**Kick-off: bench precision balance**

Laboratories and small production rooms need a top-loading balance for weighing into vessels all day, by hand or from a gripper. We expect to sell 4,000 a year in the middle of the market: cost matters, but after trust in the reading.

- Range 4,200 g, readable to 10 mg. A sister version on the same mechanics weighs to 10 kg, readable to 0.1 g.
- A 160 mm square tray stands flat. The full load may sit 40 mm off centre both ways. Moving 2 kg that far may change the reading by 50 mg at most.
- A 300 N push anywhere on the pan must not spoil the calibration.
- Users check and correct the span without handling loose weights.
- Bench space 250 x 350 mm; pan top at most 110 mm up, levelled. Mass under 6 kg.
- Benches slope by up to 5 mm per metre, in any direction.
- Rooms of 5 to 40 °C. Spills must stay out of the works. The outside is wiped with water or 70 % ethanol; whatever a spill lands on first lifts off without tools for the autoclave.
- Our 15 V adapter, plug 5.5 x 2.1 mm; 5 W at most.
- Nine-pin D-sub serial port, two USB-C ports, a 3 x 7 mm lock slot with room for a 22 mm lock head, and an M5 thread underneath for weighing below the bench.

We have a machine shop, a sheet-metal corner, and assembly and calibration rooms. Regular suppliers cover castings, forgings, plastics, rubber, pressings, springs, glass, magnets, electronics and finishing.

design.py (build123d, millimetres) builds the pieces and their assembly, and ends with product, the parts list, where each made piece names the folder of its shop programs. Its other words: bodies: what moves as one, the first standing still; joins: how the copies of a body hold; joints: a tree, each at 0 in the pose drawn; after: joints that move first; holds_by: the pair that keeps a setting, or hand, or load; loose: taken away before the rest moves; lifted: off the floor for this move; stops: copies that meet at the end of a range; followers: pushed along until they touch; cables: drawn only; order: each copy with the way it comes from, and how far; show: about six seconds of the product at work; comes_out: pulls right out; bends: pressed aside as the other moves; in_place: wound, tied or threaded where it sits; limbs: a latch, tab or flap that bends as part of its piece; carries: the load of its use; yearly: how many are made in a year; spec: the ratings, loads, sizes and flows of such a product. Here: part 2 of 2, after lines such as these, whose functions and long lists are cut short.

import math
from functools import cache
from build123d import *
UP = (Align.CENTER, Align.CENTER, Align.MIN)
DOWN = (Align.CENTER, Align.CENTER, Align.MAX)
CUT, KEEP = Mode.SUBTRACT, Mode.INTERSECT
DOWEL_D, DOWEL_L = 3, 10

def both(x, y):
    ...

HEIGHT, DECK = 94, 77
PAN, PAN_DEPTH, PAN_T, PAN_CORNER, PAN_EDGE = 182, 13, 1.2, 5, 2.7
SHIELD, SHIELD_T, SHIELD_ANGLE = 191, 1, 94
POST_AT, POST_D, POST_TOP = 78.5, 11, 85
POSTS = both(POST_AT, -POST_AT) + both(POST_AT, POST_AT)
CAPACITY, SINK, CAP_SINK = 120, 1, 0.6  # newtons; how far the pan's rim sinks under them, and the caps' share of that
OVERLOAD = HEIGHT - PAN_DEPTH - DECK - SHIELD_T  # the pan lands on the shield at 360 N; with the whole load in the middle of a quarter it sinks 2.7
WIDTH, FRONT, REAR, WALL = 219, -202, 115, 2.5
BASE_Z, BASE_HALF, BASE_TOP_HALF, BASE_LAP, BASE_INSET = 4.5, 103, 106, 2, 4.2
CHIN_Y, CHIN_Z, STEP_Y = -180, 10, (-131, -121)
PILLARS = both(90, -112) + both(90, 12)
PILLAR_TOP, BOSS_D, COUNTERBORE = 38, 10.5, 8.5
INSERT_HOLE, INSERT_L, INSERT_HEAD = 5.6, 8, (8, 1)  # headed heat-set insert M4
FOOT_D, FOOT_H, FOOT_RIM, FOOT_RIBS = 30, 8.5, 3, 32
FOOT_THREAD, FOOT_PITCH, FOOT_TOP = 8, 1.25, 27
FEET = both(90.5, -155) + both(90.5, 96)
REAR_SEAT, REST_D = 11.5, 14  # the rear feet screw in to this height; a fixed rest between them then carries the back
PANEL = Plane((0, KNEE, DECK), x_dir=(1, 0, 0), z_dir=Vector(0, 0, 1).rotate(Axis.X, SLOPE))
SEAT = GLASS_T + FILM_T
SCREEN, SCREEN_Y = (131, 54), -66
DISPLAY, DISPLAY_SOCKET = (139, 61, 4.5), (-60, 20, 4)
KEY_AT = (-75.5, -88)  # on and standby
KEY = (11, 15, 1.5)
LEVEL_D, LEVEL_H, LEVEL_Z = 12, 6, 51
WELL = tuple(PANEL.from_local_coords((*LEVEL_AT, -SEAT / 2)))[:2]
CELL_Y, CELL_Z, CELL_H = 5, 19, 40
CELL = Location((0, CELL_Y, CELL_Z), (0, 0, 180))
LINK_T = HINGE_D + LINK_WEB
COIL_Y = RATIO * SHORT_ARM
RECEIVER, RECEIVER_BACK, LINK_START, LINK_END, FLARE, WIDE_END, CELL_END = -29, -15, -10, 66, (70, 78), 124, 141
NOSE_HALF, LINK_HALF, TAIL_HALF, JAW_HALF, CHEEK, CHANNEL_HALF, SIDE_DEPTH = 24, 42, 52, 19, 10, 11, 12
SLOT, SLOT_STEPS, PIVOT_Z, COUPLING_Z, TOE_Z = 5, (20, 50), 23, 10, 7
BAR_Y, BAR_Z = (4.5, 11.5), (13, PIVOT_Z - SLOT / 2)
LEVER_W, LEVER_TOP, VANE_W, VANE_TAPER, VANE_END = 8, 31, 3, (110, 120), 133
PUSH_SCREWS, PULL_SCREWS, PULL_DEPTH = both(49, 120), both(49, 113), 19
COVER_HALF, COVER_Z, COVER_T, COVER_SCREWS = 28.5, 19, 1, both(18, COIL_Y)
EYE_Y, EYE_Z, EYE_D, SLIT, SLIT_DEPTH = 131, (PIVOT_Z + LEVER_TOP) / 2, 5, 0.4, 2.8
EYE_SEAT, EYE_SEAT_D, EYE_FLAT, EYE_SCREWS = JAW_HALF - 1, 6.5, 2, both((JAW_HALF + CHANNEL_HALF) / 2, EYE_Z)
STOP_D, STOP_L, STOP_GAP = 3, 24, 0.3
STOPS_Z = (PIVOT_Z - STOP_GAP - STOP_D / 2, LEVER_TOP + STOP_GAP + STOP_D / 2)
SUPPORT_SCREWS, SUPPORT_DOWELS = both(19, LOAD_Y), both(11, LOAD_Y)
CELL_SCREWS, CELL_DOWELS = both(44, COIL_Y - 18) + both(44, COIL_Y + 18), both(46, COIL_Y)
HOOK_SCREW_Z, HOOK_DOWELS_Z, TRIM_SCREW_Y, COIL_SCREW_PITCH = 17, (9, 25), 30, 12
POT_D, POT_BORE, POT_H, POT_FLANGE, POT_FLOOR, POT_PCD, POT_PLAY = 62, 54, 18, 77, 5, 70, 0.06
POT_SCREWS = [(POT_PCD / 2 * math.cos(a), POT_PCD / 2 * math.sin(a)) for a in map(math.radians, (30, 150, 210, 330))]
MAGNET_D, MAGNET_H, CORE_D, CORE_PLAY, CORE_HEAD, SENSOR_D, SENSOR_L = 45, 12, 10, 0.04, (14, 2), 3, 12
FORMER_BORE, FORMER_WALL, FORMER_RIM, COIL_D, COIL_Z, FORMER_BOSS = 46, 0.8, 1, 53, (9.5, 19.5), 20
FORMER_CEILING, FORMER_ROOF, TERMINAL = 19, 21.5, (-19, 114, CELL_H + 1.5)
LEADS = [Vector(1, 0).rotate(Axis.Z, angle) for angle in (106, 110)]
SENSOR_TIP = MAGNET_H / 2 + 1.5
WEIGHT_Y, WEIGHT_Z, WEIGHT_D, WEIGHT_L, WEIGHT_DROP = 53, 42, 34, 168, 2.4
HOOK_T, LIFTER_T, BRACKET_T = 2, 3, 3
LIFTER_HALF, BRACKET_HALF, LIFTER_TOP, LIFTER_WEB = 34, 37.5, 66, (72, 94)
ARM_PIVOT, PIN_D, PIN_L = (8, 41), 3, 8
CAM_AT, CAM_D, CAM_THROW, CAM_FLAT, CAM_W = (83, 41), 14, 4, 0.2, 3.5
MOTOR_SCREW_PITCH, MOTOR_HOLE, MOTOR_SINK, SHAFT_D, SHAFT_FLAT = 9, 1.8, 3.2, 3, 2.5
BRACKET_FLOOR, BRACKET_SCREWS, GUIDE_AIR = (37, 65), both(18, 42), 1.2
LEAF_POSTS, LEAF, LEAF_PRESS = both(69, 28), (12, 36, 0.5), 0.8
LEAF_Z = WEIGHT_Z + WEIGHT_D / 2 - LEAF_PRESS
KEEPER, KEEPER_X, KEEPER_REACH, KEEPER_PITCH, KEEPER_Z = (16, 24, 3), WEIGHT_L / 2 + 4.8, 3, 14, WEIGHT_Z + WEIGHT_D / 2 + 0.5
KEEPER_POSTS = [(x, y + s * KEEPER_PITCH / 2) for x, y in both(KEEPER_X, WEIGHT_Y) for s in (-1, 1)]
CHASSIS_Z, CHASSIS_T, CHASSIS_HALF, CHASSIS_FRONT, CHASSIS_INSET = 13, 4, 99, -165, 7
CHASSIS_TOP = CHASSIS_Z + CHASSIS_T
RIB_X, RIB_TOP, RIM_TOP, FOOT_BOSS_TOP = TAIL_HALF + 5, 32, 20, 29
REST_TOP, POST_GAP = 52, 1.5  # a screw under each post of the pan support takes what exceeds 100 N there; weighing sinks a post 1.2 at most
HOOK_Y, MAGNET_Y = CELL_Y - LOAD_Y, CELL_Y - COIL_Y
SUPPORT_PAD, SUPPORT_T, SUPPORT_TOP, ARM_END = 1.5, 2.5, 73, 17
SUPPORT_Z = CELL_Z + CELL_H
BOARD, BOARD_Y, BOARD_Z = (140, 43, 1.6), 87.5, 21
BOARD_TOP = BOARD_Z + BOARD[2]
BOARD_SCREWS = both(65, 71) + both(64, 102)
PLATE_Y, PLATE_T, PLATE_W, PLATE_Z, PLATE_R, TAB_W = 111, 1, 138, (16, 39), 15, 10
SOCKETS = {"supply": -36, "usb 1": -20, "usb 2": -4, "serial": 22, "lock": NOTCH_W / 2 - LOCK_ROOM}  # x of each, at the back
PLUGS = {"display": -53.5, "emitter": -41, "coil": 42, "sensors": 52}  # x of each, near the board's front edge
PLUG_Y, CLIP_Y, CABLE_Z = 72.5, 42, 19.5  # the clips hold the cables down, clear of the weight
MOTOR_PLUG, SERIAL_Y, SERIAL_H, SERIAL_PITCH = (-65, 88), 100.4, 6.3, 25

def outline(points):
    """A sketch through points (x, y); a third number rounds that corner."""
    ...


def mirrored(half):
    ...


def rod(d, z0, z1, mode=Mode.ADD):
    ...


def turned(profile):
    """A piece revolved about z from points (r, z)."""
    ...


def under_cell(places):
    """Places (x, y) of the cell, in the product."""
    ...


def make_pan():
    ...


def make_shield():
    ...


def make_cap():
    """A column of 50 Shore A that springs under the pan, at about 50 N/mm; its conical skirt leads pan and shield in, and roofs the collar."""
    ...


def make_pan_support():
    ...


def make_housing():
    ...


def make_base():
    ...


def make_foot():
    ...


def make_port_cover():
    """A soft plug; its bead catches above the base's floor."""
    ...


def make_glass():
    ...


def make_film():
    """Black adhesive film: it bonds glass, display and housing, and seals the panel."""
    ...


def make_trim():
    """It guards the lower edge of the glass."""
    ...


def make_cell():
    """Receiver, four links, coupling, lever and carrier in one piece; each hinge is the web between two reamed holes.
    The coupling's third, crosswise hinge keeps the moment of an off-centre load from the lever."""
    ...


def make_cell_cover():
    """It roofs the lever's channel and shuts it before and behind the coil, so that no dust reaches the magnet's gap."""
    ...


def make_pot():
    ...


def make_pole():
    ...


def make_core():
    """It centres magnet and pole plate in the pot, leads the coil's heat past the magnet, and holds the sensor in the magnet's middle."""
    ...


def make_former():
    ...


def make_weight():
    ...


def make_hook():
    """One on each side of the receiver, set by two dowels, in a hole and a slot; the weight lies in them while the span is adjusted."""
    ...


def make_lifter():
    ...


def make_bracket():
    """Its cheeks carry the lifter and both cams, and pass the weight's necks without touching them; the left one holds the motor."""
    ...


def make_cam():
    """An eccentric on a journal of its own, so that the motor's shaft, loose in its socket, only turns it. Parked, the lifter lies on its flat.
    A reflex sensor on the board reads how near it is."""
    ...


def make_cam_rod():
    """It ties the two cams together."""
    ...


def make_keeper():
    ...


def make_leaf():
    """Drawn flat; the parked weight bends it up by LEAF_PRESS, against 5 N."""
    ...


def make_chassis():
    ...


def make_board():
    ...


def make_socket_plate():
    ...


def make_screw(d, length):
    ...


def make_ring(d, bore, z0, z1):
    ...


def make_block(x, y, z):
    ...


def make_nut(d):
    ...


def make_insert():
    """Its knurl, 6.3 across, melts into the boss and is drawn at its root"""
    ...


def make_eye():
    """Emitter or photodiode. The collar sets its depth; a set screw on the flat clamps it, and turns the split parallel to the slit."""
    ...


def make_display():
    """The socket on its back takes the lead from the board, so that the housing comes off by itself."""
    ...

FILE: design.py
def make_serial_socket():
    """D-sub DE-9 with its two screw locks; z runs out of the flange."""
    with BuildPart() as socket:
        Box(31, 2 * SERIAL_H, 12, align=DOWN)
        with BuildSketch():
            add(outline(mirrored([(7.3, -3.9, 2), (8.7, 3.9, 2)])))
            with GridLocations(SERIAL_PITCH, 0, 2, 1):
                RegularPolygon(2.4, 6, major_radius=False)
                Circle(1.4, mode=CUT)
            for y, count in ((1.42, 5), (-1.42, 4)):
                with Locations((0, y)), GridLocations(2.77, 0, count, 1):
                    Circle(0.55, mode=CUT)
        extrude(amount=5.5)
    return socket.part


def make_motor():
    with BuildPart() as motor:
        Box(12, 10, 9, align=DOWN)
        with BuildSketch():
            Circle(6)
            Rectangle(12, 10, mode=KEEP)
        extrude(amount=-24)
        rod(4, 0, 0.7)
        rod(SHAFT_D, -5, 0.7, CUT)
        with GridLocations(MOTOR_SCREW_PITCH, 0, 2, 1):
            rod(1.6, -3, 0, CUT)
    return motor.part


def make_shaft():
    with BuildPart() as shaft:
        rod(SHAFT_D - 0.04, -5, 10)
        with Locations((0, SHAFT_FLAT - SHAFT_D / 2, 2)):
            Box(SHAFT_D, SHAFT_D, 8, align=(Align.CENTER, Align.MIN, Align.MIN), mode=CUT)
    return shaft.part


def make_motor_screw():
    return turned([(0, -5), (0.8, -5), (0.8, -0.8), (1.5, -0.1), (1.5, 0), (0, 0)])


def make_clip():
    with BuildPart() as clip:
        Box(7, 7, 5, align=UP)
        with Locations((0, 0, CABLE_Z - CHASSIS_TOP)):
            Cylinder(1.5, 7, rotation=(90, 0, 0), mode=CUT)
    return clip.part


def across(x, y, z, way=1):
    """A place whose z runs along the product's x; with way = 1, its x and y are the product's y and z."""
    return Plane((x, y, z), x_dir=(0, way, 0), z_dir=(way, 0, 0)).location


if __name__ == "__main__":
    m3x6, m3x10, m4x12 = make_screw(3, 6), make_screw(3, 10), make_screw(4, 12)
    coil_screw, motor_screw, case_screw = make_screw(2.5, 12), make_motor_screw(), make_screw(4, 35)
    cap, foot, hook, leaf = make_cap(), make_foot(), make_hook(), make_leaf()
    insert, washer, eye, cam, keeper = make_insert(), make_ring(9, 4.3, 0, 0.8), make_eye(), make_cam(), make_keeper()
    stop, pin, dowel = make_ring(STOP_D, 0, 0, STOP_L), make_ring(PIN_D, 0, 0, PIN_L), make_ring(DOWEL_D, 0, 0, DOWEL_L)
    eye_screw, push_screw, pull_screw = make_ring(3, 0, -8, 0), make_ring(3, 0, -12, 0), make_screw(3, 16)
    over, panel, coil = Rot(180, 0, 0), PANEL.location, CELL * Pos(0, COIL_Y)
    motor_at, support_top = across(-BRACKET_HALF, *CAM_AT), SUPPORT_Z + SUPPORT_PAD + SUPPORT_T
    clip, m4_nut = make_clip(), make_nut(4)
    assembly = Compound(children=[
        Location() * make_base(),  # Base-1
        Location() * make_housing(),  # Housing-1
        Location() * make_chassis(),  # Chassis-1
        Pos(0, 0, HEIGHT) * make_pan(),  # Pan-1
        Pos(0, 0, DECK) * make_shield(),  # Shield-1
        *[Pos(x, y, POST_TOP) * cap for x, y in POSTS],  # Pan cap
        Pos(0, 0, SUPPORT_Z) * make_pan_support(),  # Pan support-1
        *[Pos(x, HOOK_Y, support_top) * washer for x, _ in SUPPORT_SCREWS],  # Washer
        *[Pos(x, HOOK_Y, support_top + 0.8) * m4x12 for x, _ in SUPPORT_SCREWS],  # Screw M4
        *[Pos(x, y, CHASSIS_Z) * over * m4x12 for x, y in under_cell(CELL_SCREWS)],  # Screw M4
        *[Pos(x, y, support_top - DOWEL_L) * dowel for x, y in under_cell(SUPPORT_DOWELS)],  # Dowel
        *[across(s * (NOSE_HALF + HOOK_T + 1), HOOK_Y, CELL_Z + z, -s) * dowel for s in (-1, 1) for z in HOOK_DOWELS_Z],  # Dowel
        *[Pos(x, y, CHASSIS_Z) * dowel for x, y in under_cell(CELL_DOWELS)],  # Dowel
        *[Pos(x, y, SUPPORT_Z + SUPPORT_PAD - POST_GAP - 4) * m4x12 for x, y in POSTS],  # Overload screw
        *[Pos(x, y, REST_TOP) * m4_nut for x, y in POSTS],  # Overload nut
        *[Pos(x, y) * foot for x, y in FEET],  # Foot
        Pos(0, HOOK_Y, BASE_Z) * make_port_cover(),  # Port cover-1
        *[Pos(x, y, PILLAR_TOP) * insert for x, y in PILLARS],  # Insert
        *[Pos(x, y, CHASSIS_Z - WALL) * over * case_screw for x, y in PILLARS],  # Case screw
        panel * make_glass(),  # Glass-1
        panel * Pos(0, 0, -SEAT) * make_film(),  # Bonding film-1
        panel * Pos(0, 0, -SEAT) * make_trim(),  # Edge trim-1
        panel * Pos(0, SCREEN_Y, -SEAT) * make_display(),  # Display-1
        panel * Pos(*KEY_AT, -SEAT) * make_block(*KEY),  # Standby key-1
        Pos(*WELL, LEVEL_Z) * make_ring(LEVEL_D, 0, 0, LEVEL_H),  # Bubble level-1
        CELL * make_cell(),  # Cell block-1
        coil * make_pot(),  # Magnet pot-1
        coil * make_ring(MAGNET_D, CORE_D + 0.1, 0, MAGNET_H),  # Magnet-1
        coil * make_core(),  # Magnet core-1
        coil * Pos(0, 0, MAGNET_H) * make_pole(),  # Pole plate-1
        coil * make_former(),  # Coil former-1
        coil * make_ring(COIL_D - 0.2, FORMER_BORE + 2 * FORMER_WALL, *COIL_Z),  # Winding-1
        *[coil * Pos(0, s * COIL_SCREW_PITCH / 2, LEVER_TOP) * coil_screw for s in (-1, 1)],  # Coil screw
        *[coil * Pos(x, y, -POT_FLOOR) * over * m3x10 for x, y in POT_SCREWS],  # Pot screw
        coil * make_ring(SENSOR_D, 0, SENSOR_TIP - SENSOR_L, SENSOR_TIP),  # Temperature sensor-1
        CELL * Pos(0, TRIM_SCREW_Y, LEVER_TOP + 5) * make_ring(3, 0, -16, 0),  # Trim screw-1
        CELL * Pos(0, TRIM_SCREW_Y, LEVER_TOP) * make_nut(3),  # Lock nut-1
        *[CELL * Pos(x, y, CELL_H - LINK_T - SLOT + 12) * push_screw for x, y in PUSH_SCREWS],  # Corner push screw
        *[CELL * Pos(x, y, CELL_H) * pull_screw for x, y in PULL_SCREWS],  # Corner pull screw
        *[CELL * across(JAW_HALF, EYE_Y, z, -1) * stop for z in STOPS_Z],  # Stop pin
        CELL * across(EYE_SEAT, EYE_Y, EYE_Z, -1) * Rot(0, 0, 180) * eye,  # Light emitter-1
        CELL * across(-EYE_SEAT, EYE_Y, EYE_Z) * eye,
        *[CELL * Pos(x, CELL_END, z) * Rot(-90, 0, 0) * eye_screw for x, z in EYE_SCREWS],  # Eye screw
        CELL * Pos(*TERMINAL) * make_block(8, 10, TERMINAL[2] - CELL_H),  # Lead terminal-1
        CELL * make_cell_cover(),  # Cell cover-1
        *[across(x, 0, 0) * hook for x in (-NOSE_HALF - HOOK_T, NOSE_HALF)],  # Weight hook
        *[across(s * (NOSE_HALF + HOOK_T), HOOK_Y, CELL_Z + HOOK_SCREW_Z, s) * m3x6 for s in (-1, 1)],  # Screw M3
        across(0, WEIGHT_Y, WEIGHT_Z) * make_weight(),  # Weight-1
        Location() * make_lifter(),  # Lifter-1
        Location() * make_bracket(),  # Lifter bracket-1
        *[across(s * (LIFTER_HALF - LIFTER_T), *ARM_PIVOT, s) * pin for s in (-1, 1)],  # Pivot pin
        *[Pos(x, y, CHASSIS_TOP + BRACKET_T) * m3x10 for x, y in BRACKET_SCREWS],  # Long screw M3
        *[Pos(s * KEEPER_X, WEIGHT_Y, KEEPER_Z) * Rot(0, 0, 90 - s * 90) * keeper for s in (-1, 1)],  # Weight keeper
        *[Pos(x, y, KEEPER_Z + KEEPER[2]) * m3x10 for x, y in KEEPER_POSTS],  # Long screw M3
        motor_at * make_motor(),  # Gear motor-1
        motor_at * make_shaft(),  # Motor shaft-1
        *[across(s * LIFTER_HALF, *CAM_AT, -s) * cam for s in (-1, 1)],  # Cam
        across(0, *CAM_AT) * make_cam_rod(),  # Cam rod-1
        *[motor_at * Pos(s * MOTOR_SCREW_PITCH / 2, 0, BRACKET_T) * motor_screw for s in (-1, 1)],  # Motor screw
        *[Pos(x, y, LEAF_Z) * leaf for x, y in LEAF_POSTS],  # Retainer leaf
        *[Pos(x, y, LEAF_Z + LEAF[2]) * m3x6 for x, y in LEAF_POSTS],  # Screw M3
        *[Pos(x, CLIP_Y, CHASSIS_TOP) * clip for x in PLUGS.values()],  # Cable clip
        Location() * make_socket_plate(),  # Socket plate-1
        Pos(0, BOARD_Y, BOARD_Z) * make_board(),  # Main board-1
        Plane((SOCKETS["serial"], PLATE_Y - PLATE_T, BOARD_TOP + SERIAL_H), x_dir=(-1, 0, 0), z_dir=(0, 1, 0)).location * make_serial_socket(),  # Serial socket-1
        *[Pos(x, y, BOARD_TOP) * m3x6 for x, y in BOARD_SCREWS],  # Screw M3
        *[CELL * Pos(x, y, CELL_H + COVER_T) * m3x6 for x, y in COVER_SCREWS],  # Screw M3
    ])


def made(folder, material, finish, **more):
    return {"folder": folder, "material": material, "finish": finish, **more}


def thread(male, d, pitch, x, y, z0, z1):
    return {"male": male, "d": d, "pitch": pitch, "from": [x, y, z0], "to": [x, y, z1]}


def copies(name, first, last):
    return [f"{name}-{k}" for k in range(first, last + 1)]


def put(names, way, travel=60):
    return {"put": names.split(", ") if isinstance(names, str) else names, "from": list(way), "travel": travel}


def cable(d, finish, *points):
    """It runs through the points, each time on the way from the one before to the next."""
    ways = [(Vector(b) - Vector(a)).normalized() for a, b in zip((points[0], *points), (*points[1:], points[-1]))]
    return {"d": d, "finish": finish, "through": [["frame", list(p), list(way)] for p, way in zip(points, ways)]}


def in_cell(*point):
    return tuple((CELL * Pos(*point)).position)


def to_plug(name, beside=0):
    """The way along the chassis, under the weight and into a plug at the board's front edge."""
    x, edge = PLUGS[name] + beside, BOARD_Y - BOARD[1] / 2
    outside, inside = (math.copysign(RIB_X + s * 7, x) + beside for s in (1, -1))
    under = [(x, y, CABLE_Z) for y in (CLIP_Y - 4, CLIP_Y, CLIP_Y + 4, edge - 7)]
    return ((outside, -90, 30), (outside, -62, RIB_TOP + 3), (inside, -40, RIB_TOP + 3), (inside, 0, CABLE_Z), (x, 26, CABLE_Z), *under,
            (x, edge - 1, BOARD_TOP + 1.4), (x, PLUG_Y - 2, BOARD_TOP + 1.4))


def behind_panel(x, y, depth):
    return tuple(PANEL.from_local_coords((x, y, -SEAT - depth)))


def act(name, joint, start, end, grip, at, by, curve, source="worked"):
    return {"act": name, "joint": joint, "from": start, "to": end, "grip": grip, "at": at, "hold": "Base-1", "by": by, "curve": curve, "source": source}


def touch(name, x, y):
    return {"act": name, "mate": "fingertip", "grip": "Glass-1", "at": list(PANEL.from_local_coords((x, y, 0))), "hold": "Base-1",
            "by": ["capacitive glass, no travel"], "curve": [[0, 0], [0.05, 1]], "source": "usual values, guessed"}


ABOVE, BELOW, LEFT, RIGHT, NORMAL = (0, 0, 1), (0, 0, -1), (-1, 0, 0), (1, 0, 0), tuple(PANEL.z_dir)
STEEL, GREY = "stainless steel 304", "#45484d plastic"
LEVER_SWING = math.degrees(STOP_GAP / EYE_Y)
ARM_SWING, ARM_RISE = (math.degrees(lift / (CAM_AT[0] - ARM_PIVOT[0])) for lift in (2 * CAM_THROW - CAM_FLAT, CAM_FLAT))  # it rises over the flat's edge
FOOT_TURNS = 360 / FOOT_PITCH
FEET_IN = [(seat - FOOT_H) * FOOT_TURNS for seat in (CHIN_Z, CHIN_Z, REAR_SEAT, REAR_SEAT)]
DISPLAY_PLUG = behind_panel(DISPLAY_SOCKET[0], SCREEN_Y + DISPLAY_SOCKET[1], DISPLAY[2] + DISPLAY_SOCKET[2])

product = {
    "name": "Precision balance",
    "yearly": 4000,
    "pieces": {
        "Base": made("base", "PBT-GF30", GREY),
        "Housing": made("housing", "PBT-GF30", "#f1f1ee plastic"),
        "Chassis": made("chassis", "aluminium A380", "aluminium"),
        "Pan": made("pan", STEEL, "stainless steel"),
        "Shield": made("shield", STEEL, "stainless steel"),
        "Pan cap": made("cap", "silicone", "black rubber"),  # a conductive grade, which leads static off the pan
        "Pan support": made("pan_support", "aluminium A380", "aluminium"),
        "Foot": made("foot", "PA6-GF30", "#38393c plastic", threads=[thread(True, FOOT_THREAD, FOOT_PITCH, 0, 0, FOOT_H + 2, FOOT_TOP)]),
        "Port cover": made("port_cover", "silicone", "black rubber"),
        "Glass": made("glass", "soda-lime glass", "#050506 glass"),  # clear, and black only by the film behind it
        "Bonding film": made("film", "PET", "black plastic"),  # acrylic adhesive on both faces of a PET carrier
        "Edge trim": made("trim", "ABS", "#f09a0a plastic"),
        "Cell block": made("cell", "aluminium 7075-T6", "aluminium"),
        "Cell cover": made("cell_cover", "galvanised steel DX51D", "zinc steel"),
        "Magnet pot": made("pot", "free-cutting steel 11SMnPb30", "nickel"),
        "Pole plate": made("pole", "free-cutting steel 11SMnPb30", "nickel"),
        "Magnet core": made("core", "aluminium 6061-T6", "aluminium"),
        "Coil former": made("former", "aluminium 6061-T6", "aluminium"),
        "Weight": made("weight", "stainless steel 316", "stainless steel"),
        "Weight hook": made("hook", STEEL, "stainless steel"),
        "Lifter": made("lifter", STEEL, "stainless steel"),
        "Lifter bracket": made("bracket", STEEL, "stainless steel"),
        "Weight keeper": made("keeper", STEEL, "stainless steel"),
        "Cam": made("cam", "acetal (POM)", "white plastic"),  # rim and journal get a film of PTFE grease
        "Cam rod": made("cam_rod", "stainless steel 303", "stainless steel"),
        "Retainer leaf": made("leaf", "stainless spring steel 301", "stainless steel", flexible=True),
        "Socket plate": made("socket_plate", STEEL, "stainless steel"),
        "Main board": made("board", "FR4", "green plastic"),
        "Display": {"bought": "backlit LCD display module with touch sensor, 131 x 54, 5 V 0.4 W", "finish": "#22202c plastic", "grams": 70},
        "Standby key": {"bought": "capacitive touch key module 11 x 15, 5 V 1 mA", "finish": "green plastic", "grams": 0.6},
        "Serial socket": {"bought": "D-sub DE-9 socket, right angle, with screw locks", "finish": "nickel", "grams": 9},
        "Bubble level": {"bought": "circular bubble level 12 x 6", "finish": "#e4e8dc plastic", "grams": 1},
        "Magnet": {"bought": f"samarium-cobalt ring magnet {MAGNET_D} x {CORE_D} x {MAGNET_H}, 1.1 T, -0.035 %/K", "finish": "steel", "grams": 152},
        "Winding": {"bought": "enamelled copper wire 0.2, 545 turns, 47 ohm, 6.5 V 0.8 W", "finish": "copper", "material": "copper", "grams": 24},
        "Light emitter": {"bought": "infrared emitter in a collared barrel 5 x 16, 1.3 V 10 mA", "finish": "nickel", "grams": 1},
        "Photodiode": {"bought": "split photodiode in a collared barrel 5 x 16", "finish": "nickel", "grams": 1},
        "Temperature sensor": {"bought": f"NTC temperature sensor 10k, probe {SENSOR_D} x {SENSOR_L}", "finish": "nickel", "grams": 0.3},
        "Lead terminal": {"bought": "two-way terminal strip, insulated, 8 x 10", "finish": "green plastic", "grams": 0.3},
        "Gear motor": {"bought": "N20 gear motor 1:298, 5 V 0.8 W", "finish": "brass", "grams": 9,
                       "threads": [thread(False, 1.6, 0.35, x, 0, 0, -3) for x, _ in both(MOTOR_SCREW_PITCH / 2, 0)]},
        "Motor shaft": {"bought": "N20 gear motor 1:298, 5 V 0.8 W", "finish": "steel", "grams": 1},
        # The screws inside are set with thread lock
        "Screw M3": {"bought": "ISO4762 M3x6"}, "Screw M4": {"bought": "ISO4762 M4x12"}, "Washer": {"bought": "ISO7089 M4"},
        "Case screw": {"bought": "ISO4762 M4x35"}, "Long screw M3": {"bought": "ISO4762 M3x10"},
        "Insert": {"bought": f"headed heat-set insert M4 x {INSERT_L}, for a hole of {INSERT_HOLE}", "finish": "brass", "material": "brass", "grams": 1.3,
                   "threads": [thread(False, 4, 0.7, 0, 0, 0, INSERT_HEAD[1] + INSERT_L)]},
        "Overload screw": {"bought": "ISO4762 M4x12"}, "Overload nut": {"bought": "ISO4035 M4"}, "Dowel": {"bought": f"ISO2338 {DOWEL_D}x{DOWEL_L}"},
        "Corner push screw": {"bought": "ISO4026 M3x12"}, "Corner pull screw": {"bought": "ISO4762 M3x16"},
        "Coil screw": {"bought": "ISO4762 M2.5x12", "material": "stainless steel 316"},  # not magnetic
        "Pot screw": {"bought": "ISO4762 M3x10"}, "Eye screw": {"bought": "ISO4026 M3x8"},
        "Motor screw": {"bought": "countersunk socket screw M1.6 x 5", "finish": "steel", "grams": 0.1, "threads": [thread(True, 1.6, 0.35, 0, 0, -1, -5)]},
        "Cable clip": {"bought": "self-adhesive cable clip 7 x 7", "finish": "white plastic", "grams": 0.3},
        "Trim screw": {"bought": "ISO4026 M3x16"}, "Lock nut": {"bought": "ISO4035 M3"},
        "Stop pin": {"bought": f"ISO2338 {STOP_D}x{STOP_L}"}, "Pivot pin": {"bought": f"ISO2338 {PIN_D}x{PIN_L}"}},
    "bodies": {"frame": ["Base-1"], "pan": ["Pan-1"], "shield": ["Shield-1"], "cam": ["Cam-1", "Cam-2", "Cam rod-1", "Motor shaft-1"],
               "lifter": ["Lifter-1", *copies("Pivot pin", 1, 2)], "weight": ["Weight-1"], **{f"foot {k}": [f"Foot-{k}"] for k in (1, 2, 3, 4)}},
    "joins": [*[[name, "Bonding film-1", "glue"] for name in ("Glass-1", "Display-1", "Standby key-1", "Housing-1")],
              *[[name, "Housing-1", "glue"] for name in ("Edge trim-1", "Bubble level-1")],  # the level is set true to the pan while its glue cures
              *[[name, "Housing-1", "press"] for name in copies("Insert", 1, 4)],  # knurled, and melted in
              *[[name, "Pan support-1", "press"] for name in copies("Pan cap", 1, 4)],
              *[[name, "Cell block-1", "press"] for name in copies("Stop pin", 1, 2) + copies("Dowel", 1, 6)],
              *[[name, "Chassis-1", "press"] for name in copies("Dowel", 7, 8)],
              *[[name, "Cam rod-1", "press"] for name in copies("Cam", 1, 2)],
              *[[name, "Lifter-1", "press"] for name in copies("Pivot pin", 1, 2)],
              *[[name, "Chassis-1", "glue"] for name in copies("Cable clip", 1, 4)],
              ["Magnet-1", "Magnet pot-1", "glue"], ["Pole plate-1", "Magnet-1", "glue"], ["Magnet core-1", "Magnet pot-1", "glue"],
              ["Temperature sensor-1", "Magnet core-1", "glue"], ["Lead terminal-1", "Cell block-1", "glue"],
              ["Winding-1", "Coil former-1", "linked"], ["Port cover-1", "Base-1", "snap"], ["Serial socket-1", "Main board-1", "solder"]],
    "joints": [
        # Pan and shield only lie on; the pan sinks by squeezing its caps, until the overload screws and the shield take the load
        {"name": "pan", "type": "slide", "on": "frame", "moves": "pan", "at": [0, 0, HEIGHT], "axis": ABOVE, "range": [-OVERLOAD, 20], "loose": True},
        {"name": "shield", "type": "slide", "on": "frame", "moves": "shield", "at": [0, 0, DECK], "axis": ABOVE, "range": [0, 17], "loose": True, "after": {"pan": 20}},
        # In use a foot raises the balance, by up to 6 mm; it is lifted only to take a foot right out
        *[{"name": f"foot {k}", "type": "screw", "on": "frame", "moves": f"foot {k}", "at": [x, y, 0], "axis": ABOVE, "pitch": FOOT_PITCH, "lifted": True,
           "range": [(CHASSIS_Z - FOOT_TOP - 0.5) * FOOT_TURNS, FEET_IN[k - 1]], "comes_out": True} for k, (x, y) in enumerate(FEET, 1)],
        # The gear has no brake: the cams rest on their flats or at their lowest, and the gear's friction holds them
        {"name": "cam", "type": "hinge", "on": "frame", "moves": "cam", "at": [-BRACKET_HALF, *CAM_AT], "axis": RIGHT, "holds_by": ["Gear motor-1", "Motor shaft-1"]},
        {"name": "lifter", "type": "hinge", "on": "frame", "moves": "lifter", "at": [0, *ARM_PIVOT], "axis": RIGHT, "range": [-ARM_SWING, ARM_RISE]},
        # The weight has no slide: it lies in the notches of the lifter or of the hooks
        {"name": "weight", "type": "slide", "on": "frame", "moves": "weight", "at": [0, WEIGHT_Y, WEIGHT_Z], "axis": ABOVE, "range": [-WEIGHT_DROP, CAM_FLAT]}],
    "followers": [{"joint": "lifter", "between": ["Lifter-1", "Cam-1"], "toward": -1}, {"joint": "weight", "between": ["Weight-1", "Lifter-1"], "toward": -1}],
    "limbs": [{"name": "lever", "of": "Cell block-1", "box": [[-LEVER_W, BAR_Y[1] + SLOT, PIVOT_Z - 1], [LEVER_W, VANE_END + 1, LEVER_TOP + 1]],
               "at": in_cell(0, 0, PIVOT_Z), "axis": LEFT, "range": [-LEVER_SWING, LEVER_SWING],
               "with": ["Coil former-1", "Winding-1", *copies("Coil screw", 1, 2), "Trim screw-1", "Lock nut-1"]}],
    "stops": [{"joint": "pan", "at": -OVERLOAD, "between": ["Pan-1", "Shield-1"]},
              {"joint": "weight", "at": -WEIGHT_DROP, "between": ["Weight-1", "Weight hook-1"]},
              {"joint": "lever", "at": -LEVER_SWING, "between": ["lever", "Stop pin-1"]},
              {"joint": "lever", "at": LEVER_SWING, "between": ["lever", "Stop pin-2"]},
              *[{"joint": f"foot {k}", "at": at, "between": [f"Foot-{k}", "Base-1"]} for k, at in enumerate(FEET_IN, 1)]],
    "bends": [*[[name, "Pan-1"] for name in copies("Pan cap", 1, 4)], *[[name, "Weight-1"] for name in copies("Retainer leaf", 1, 2)]],
    # The cables of emitter, sensors, key and display have two to seven cores and end in plugs
    "cables": [
        *[cable(0.2, "copper", *[in_cell(way.X * r, COIL_Y + way.Y * r, z) for r, z in ((COIL_D / 2 - 0.1, POT_H + 1), (COIL_D / 2 + 0.8, FORMER_ROOF), (COIL_D / 2 - 1, PIVOT_Z - 0.7))],
                *[in_cell(2 - CHANNEL_HALF, TERMINAL[1] + dy, z) for z in (LEVER_TOP, CELL_H + 2)], in_cell(TERMINAL[0] + 2, TERMINAL[1] + dy, TERMINAL[2]))
          for way, dy in zip(LEADS, (3, -3))],
        *[cable(1, finish, in_cell(TERMINAL[0] - 2, TERMINAL[1] + dy, TERMINAL[2]), in_cell(-26, 117 + dy, CELL_H + 5), in_cell(-35, 129 + dy / 2, CELL_H), in_cell(-60, 127, 22),
                *to_plug("coil", dy / 5)) for finish, dy in (("red plastic", 3), ("blue plastic", -3))],
        *[cable(2, finish, in_cell(s * (EYE_SEAT + 2), EYE_Y, EYE_Z), in_cell(s * 36, EYE_Y, EYE_Z), in_cell(s * 61, 127, 18), *to_plug(name))
          for s, finish, name in ((1, "black plastic", "emitter"), (-1, "grey plastic", "sensors"))],
        cable(1.2, "white plastic", *[in_cell(-0.7 * r, COIL_Y + 0.7 * r, z) for r, z in ((0, SENSOR_TIP - SENSOR_L), (0, -7.5), (4, -9), (37, -7.5), (40.3, -4), (40.5, 2))],
              in_cell(-45, 130, 12), in_cell(-60, 129, 16), *to_plug("sensors")),
        cable(1.2, "white plastic", behind_panel(*KEY_AT, KEY[2]), behind_panel(KEY_AT[0] + 2, KEY_AT[1], 7),
              behind_panel(DISPLAY_SOCKET[0] - 3, KEY_AT[1], 8), behind_panel(DISPLAY_SOCKET[0], KEY_AT[1], DISPLAY[2])),
        # The display's lead has a loop, so that it is plugged in while the housing is held 100 above the works
        cable(2, "grey plastic", DISPLAY_PLUG, (-58, -134, 42), (-40, -150, 28), (-15, -152, 25), (-12, -166, 24), (-40, -170, 26), (-66, -160, 36), (-68, -130, 32), *to_plug("display")),
        *[cable(1, finish, (-BRACKET_HALF - 24, CAM_AT[0] + dy, CAM_AT[1]), (MOTOR_PLUG[0], CAM_AT[0] + dy, 38), (MOTOR_PLUG[0], MOTOR_PLUG[1] + dy / 4, BOARD_TOP))
          for finish, dy in (("red plastic", 3), ("black plastic", -3))]],
    "order": [
        {"group": "coil", "steps": [put("Coil former-1", ABOVE), {"put": ["Winding-1"], "in_place": "wound"}]},
        {"group": "magnet", "steps": [put("Magnet pot-1", ABOVE), put("Magnet core-1", BELOW), put("Magnet-1", ABOVE), put("Pole plate-1", ABOVE), put("Temperature sensor-1", BELOW)]},
        {"group": "cell", "steps": [
            put("Cell block-1", ABOVE), put(copies("Dowel", 1, 2), ABOVE), put(copies("Dowel", 3, 4), LEFT), put(copies("Dowel", 5, 6), RIGHT),
            put("@coil", BELOW), put(copies("Coil screw", 1, 2), ABOVE), put("@magnet", BELOW), put(copies("Pot screw", 1, 4), BELOW),
            put("Trim screw-1", ABOVE), put("Lock nut-1, Lead terminal-1", ABOVE), put("Stop pin-1, Stop pin-2, Light emitter-1", LEFT), put("Photodiode-1", RIGHT),
            put(copies("Eye screw", 1, 2), (0, -1, 0)), put("Weight hook-1", LEFT), put("Screw M3-1", LEFT), put("Weight hook-2", RIGHT), put("Screw M3-2", RIGHT),
            put("Cell cover-1", ABOVE), put(copies("Screw M3", 9, 10), ABOVE)]},
        {"group": "motor", "steps": [put("Gear motor-1, Motor shaft-1", ABOVE)]},
        {"group": "lift", "steps": [
            put("Lifter bracket-1", ABOVE), put("@motor", LEFT), put(copies("Motor screw", 1, 2), RIGHT, 20), put("Cam-1", RIGHT, 20), put("Cam-2", LEFT, 20),
            put("Cam rod-1", RIGHT, 70), put("Lifter-1", ABOVE), put("Pivot pin-1", LEFT), put("Pivot pin-2", RIGHT)]},
        {"group": "electronics", "steps": [put("Main board-1", ABOVE), put("Serial socket-1", ABOVE), put("Socket plate-1", (0, 1, 0))]},
        {"group": "works", "steps": [
            put("Chassis-1", ABOVE), put(copies("Cable clip", 1, 4) + copies("Dowel", 7, 8), ABOVE), put("@electronics", ABOVE), put(copies("Screw M3", 5, 8), ABOVE),
            put("@lift", ABOVE), put(copies("Long screw M3", 1, 2), ABOVE), put("@cell", ABOVE), put(copies("Screw M4", 3, 6), BELOW),
            put("Weight-1", ABOVE), put(copies("Retainer leaf", 1, 2) + copies("Weight keeper", 1, 2), ABOVE), put(copies("Screw M3", 3, 4) + copies("Long screw M3", 3, 6), ABOVE),
            put(copies("Overload nut", 1, 4), ABOVE), put(copies("Overload screw", 1, 4), ABOVE),  # set by feeler, through the hollow posts, once the support is on
            put("Pan support-1", ABOVE), put(copies("Washer", 1, 2), ABOVE), put(copies("Screw M4", 1, 2), ABOVE),
            # Set against each other until 4 kg reads the same all over the pan: both sides alike for front and back, unlike for left and right
            put(copies("Corner push screw", 1, 2) + copies("Corner pull screw", 1, 2), ABOVE)]},
        {"group": "top", "steps": [
            put("Housing-1", ABOVE), put(copies("Insert", 1, 4), BELOW), put("Bonding film-1", ABOVE), put("Glass-1", NORMAL),
            put("Display-1, Standby key-1", BELOW), put("Edge trim-1", NORMAL)]},
        put("Base-1", ABOVE), put("@works", ABOVE), put("@top", ABOVE, 90), put(copies("Case screw", 1, 4), BELOW), put(copies("Foot", 1, 4), BELOW),
        put("Port cover-1", BELOW), put(copies("Pan cap", 1, 4), ABOVE), put("Shield-1", ABOVE), put("Pan-1", ABOVE), put("Bubble level-1", ABOVE)],
    "show": [{"move": {"pan": 20}, "seconds": 0.8}, {"move": {"pan": 0}, "seconds": 0.8}, {"light": True, "seconds": 0.6},
             {"move": {"cam": 180}, "seconds": 1.2}, {"move": {"cam": 360}, "seconds": 1.2},
             {"move": {"pan": -CAP_SINK, "lever": LEVER_SWING}, "seconds": 0.7}, {"move": {"lever": 0}, "seconds": 0.4}, {"move": {"pan": 0}, "seconds": 0.6}],
    "carries": [{"on": ["Pan-1"], "newtons": CAPACITY}],
    "spec": {"size": [WIDTH, REAR - FRONT, HEIGHT], "grams": 4800, "volts": 15, "watts": 4, "mates": [["Cell block-1", "M5"]],
             "wetted": ["Pan-1", "Shield-1"], "meets": ["water", "ethanol"], "range_c": [5, 40],
             "loads": [{"on": "Pan-1", "newtons": CAPACITY, "way": BELOW, "at": [0, 0, HEIGHT]}],
             "work": [{"drive": "cam", "by": "motor", "out": "weight", "travel": WEIGHT_DROP, "newtons": 21, "rated": 80}],
             "acts": [act("screw a rear foot in", "foot 4", 0, FEET_IN[3], "Foot-4", [FEET[3][0] + FOOT_D / 2, FEET[3][1], 6], [["Foot-4", "Chassis-1"], "friction on the bench"],
                          [[0, 25], [30, 4], [FEET_IN[3], 4]]),
                      act("level a front foot", "foot 2", 0, -720, "Foot-2", [FEET[1][0] + FOOT_D / 2, FEET[1][1], 6], [["Foot-2", "Chassis-1"], "friction on the bench"],
                          [[0, 30], [-20, 24], [-720, 24]]),
                      act("lower a rear foot", "foot 4", FEET_IN[3], 0, "Foot-4", [FEET[3][0] + FOOT_D / 2, FEET[3][1], 6], [["Foot-4", "Chassis-1"], "friction on the bench"],
                          [[FEET_IN[3], 6], [FEET_IN[3] - 20, 4], [30, 4], [0, 25]]),
                      {"act": "plug in the supply", "mate": "DC plug 5.5 x 2.1", "grip": "Socket plate-1", "at": [SOCKETS["supply"], PLATE_Y, BOARD_TOP + 6.5], "hold": "Housing-1",
                       "by": ["contact spring of the socket"], "curve": [[0, 0], [3, 10], [8, 6], [9, 20]], "source": "usual values, guessed"},
                      touch("switch on", *KEY_AT), touch("touch zero, tare or print", 0, SCREEN_Y - 21),
                      act("load the pan", "pan", 0, -SINK, "Pan-1", [0, 0, HEIGHT], [[name, "Pan-1"] for name in copies("Pan cap", 1, 4)], [[0, 0], [-SINK, CAPACITY]],
                          "worked for a flat load as wide as the pan; a point load dishes the middle 1.4 mm more"),
                      act("lift", "pan", 0, 20, "Pan-1", [PAN / 2, 0, HEIGHT - 3], [], [[0, 3.9], [20, 3.9]]),
                      act("lift", "shield", 0, 17, "Shield-1", [SHIELD / 2, 0, DECK + 7], [], [[0, 3.2], [17, 3.2]])]},
}
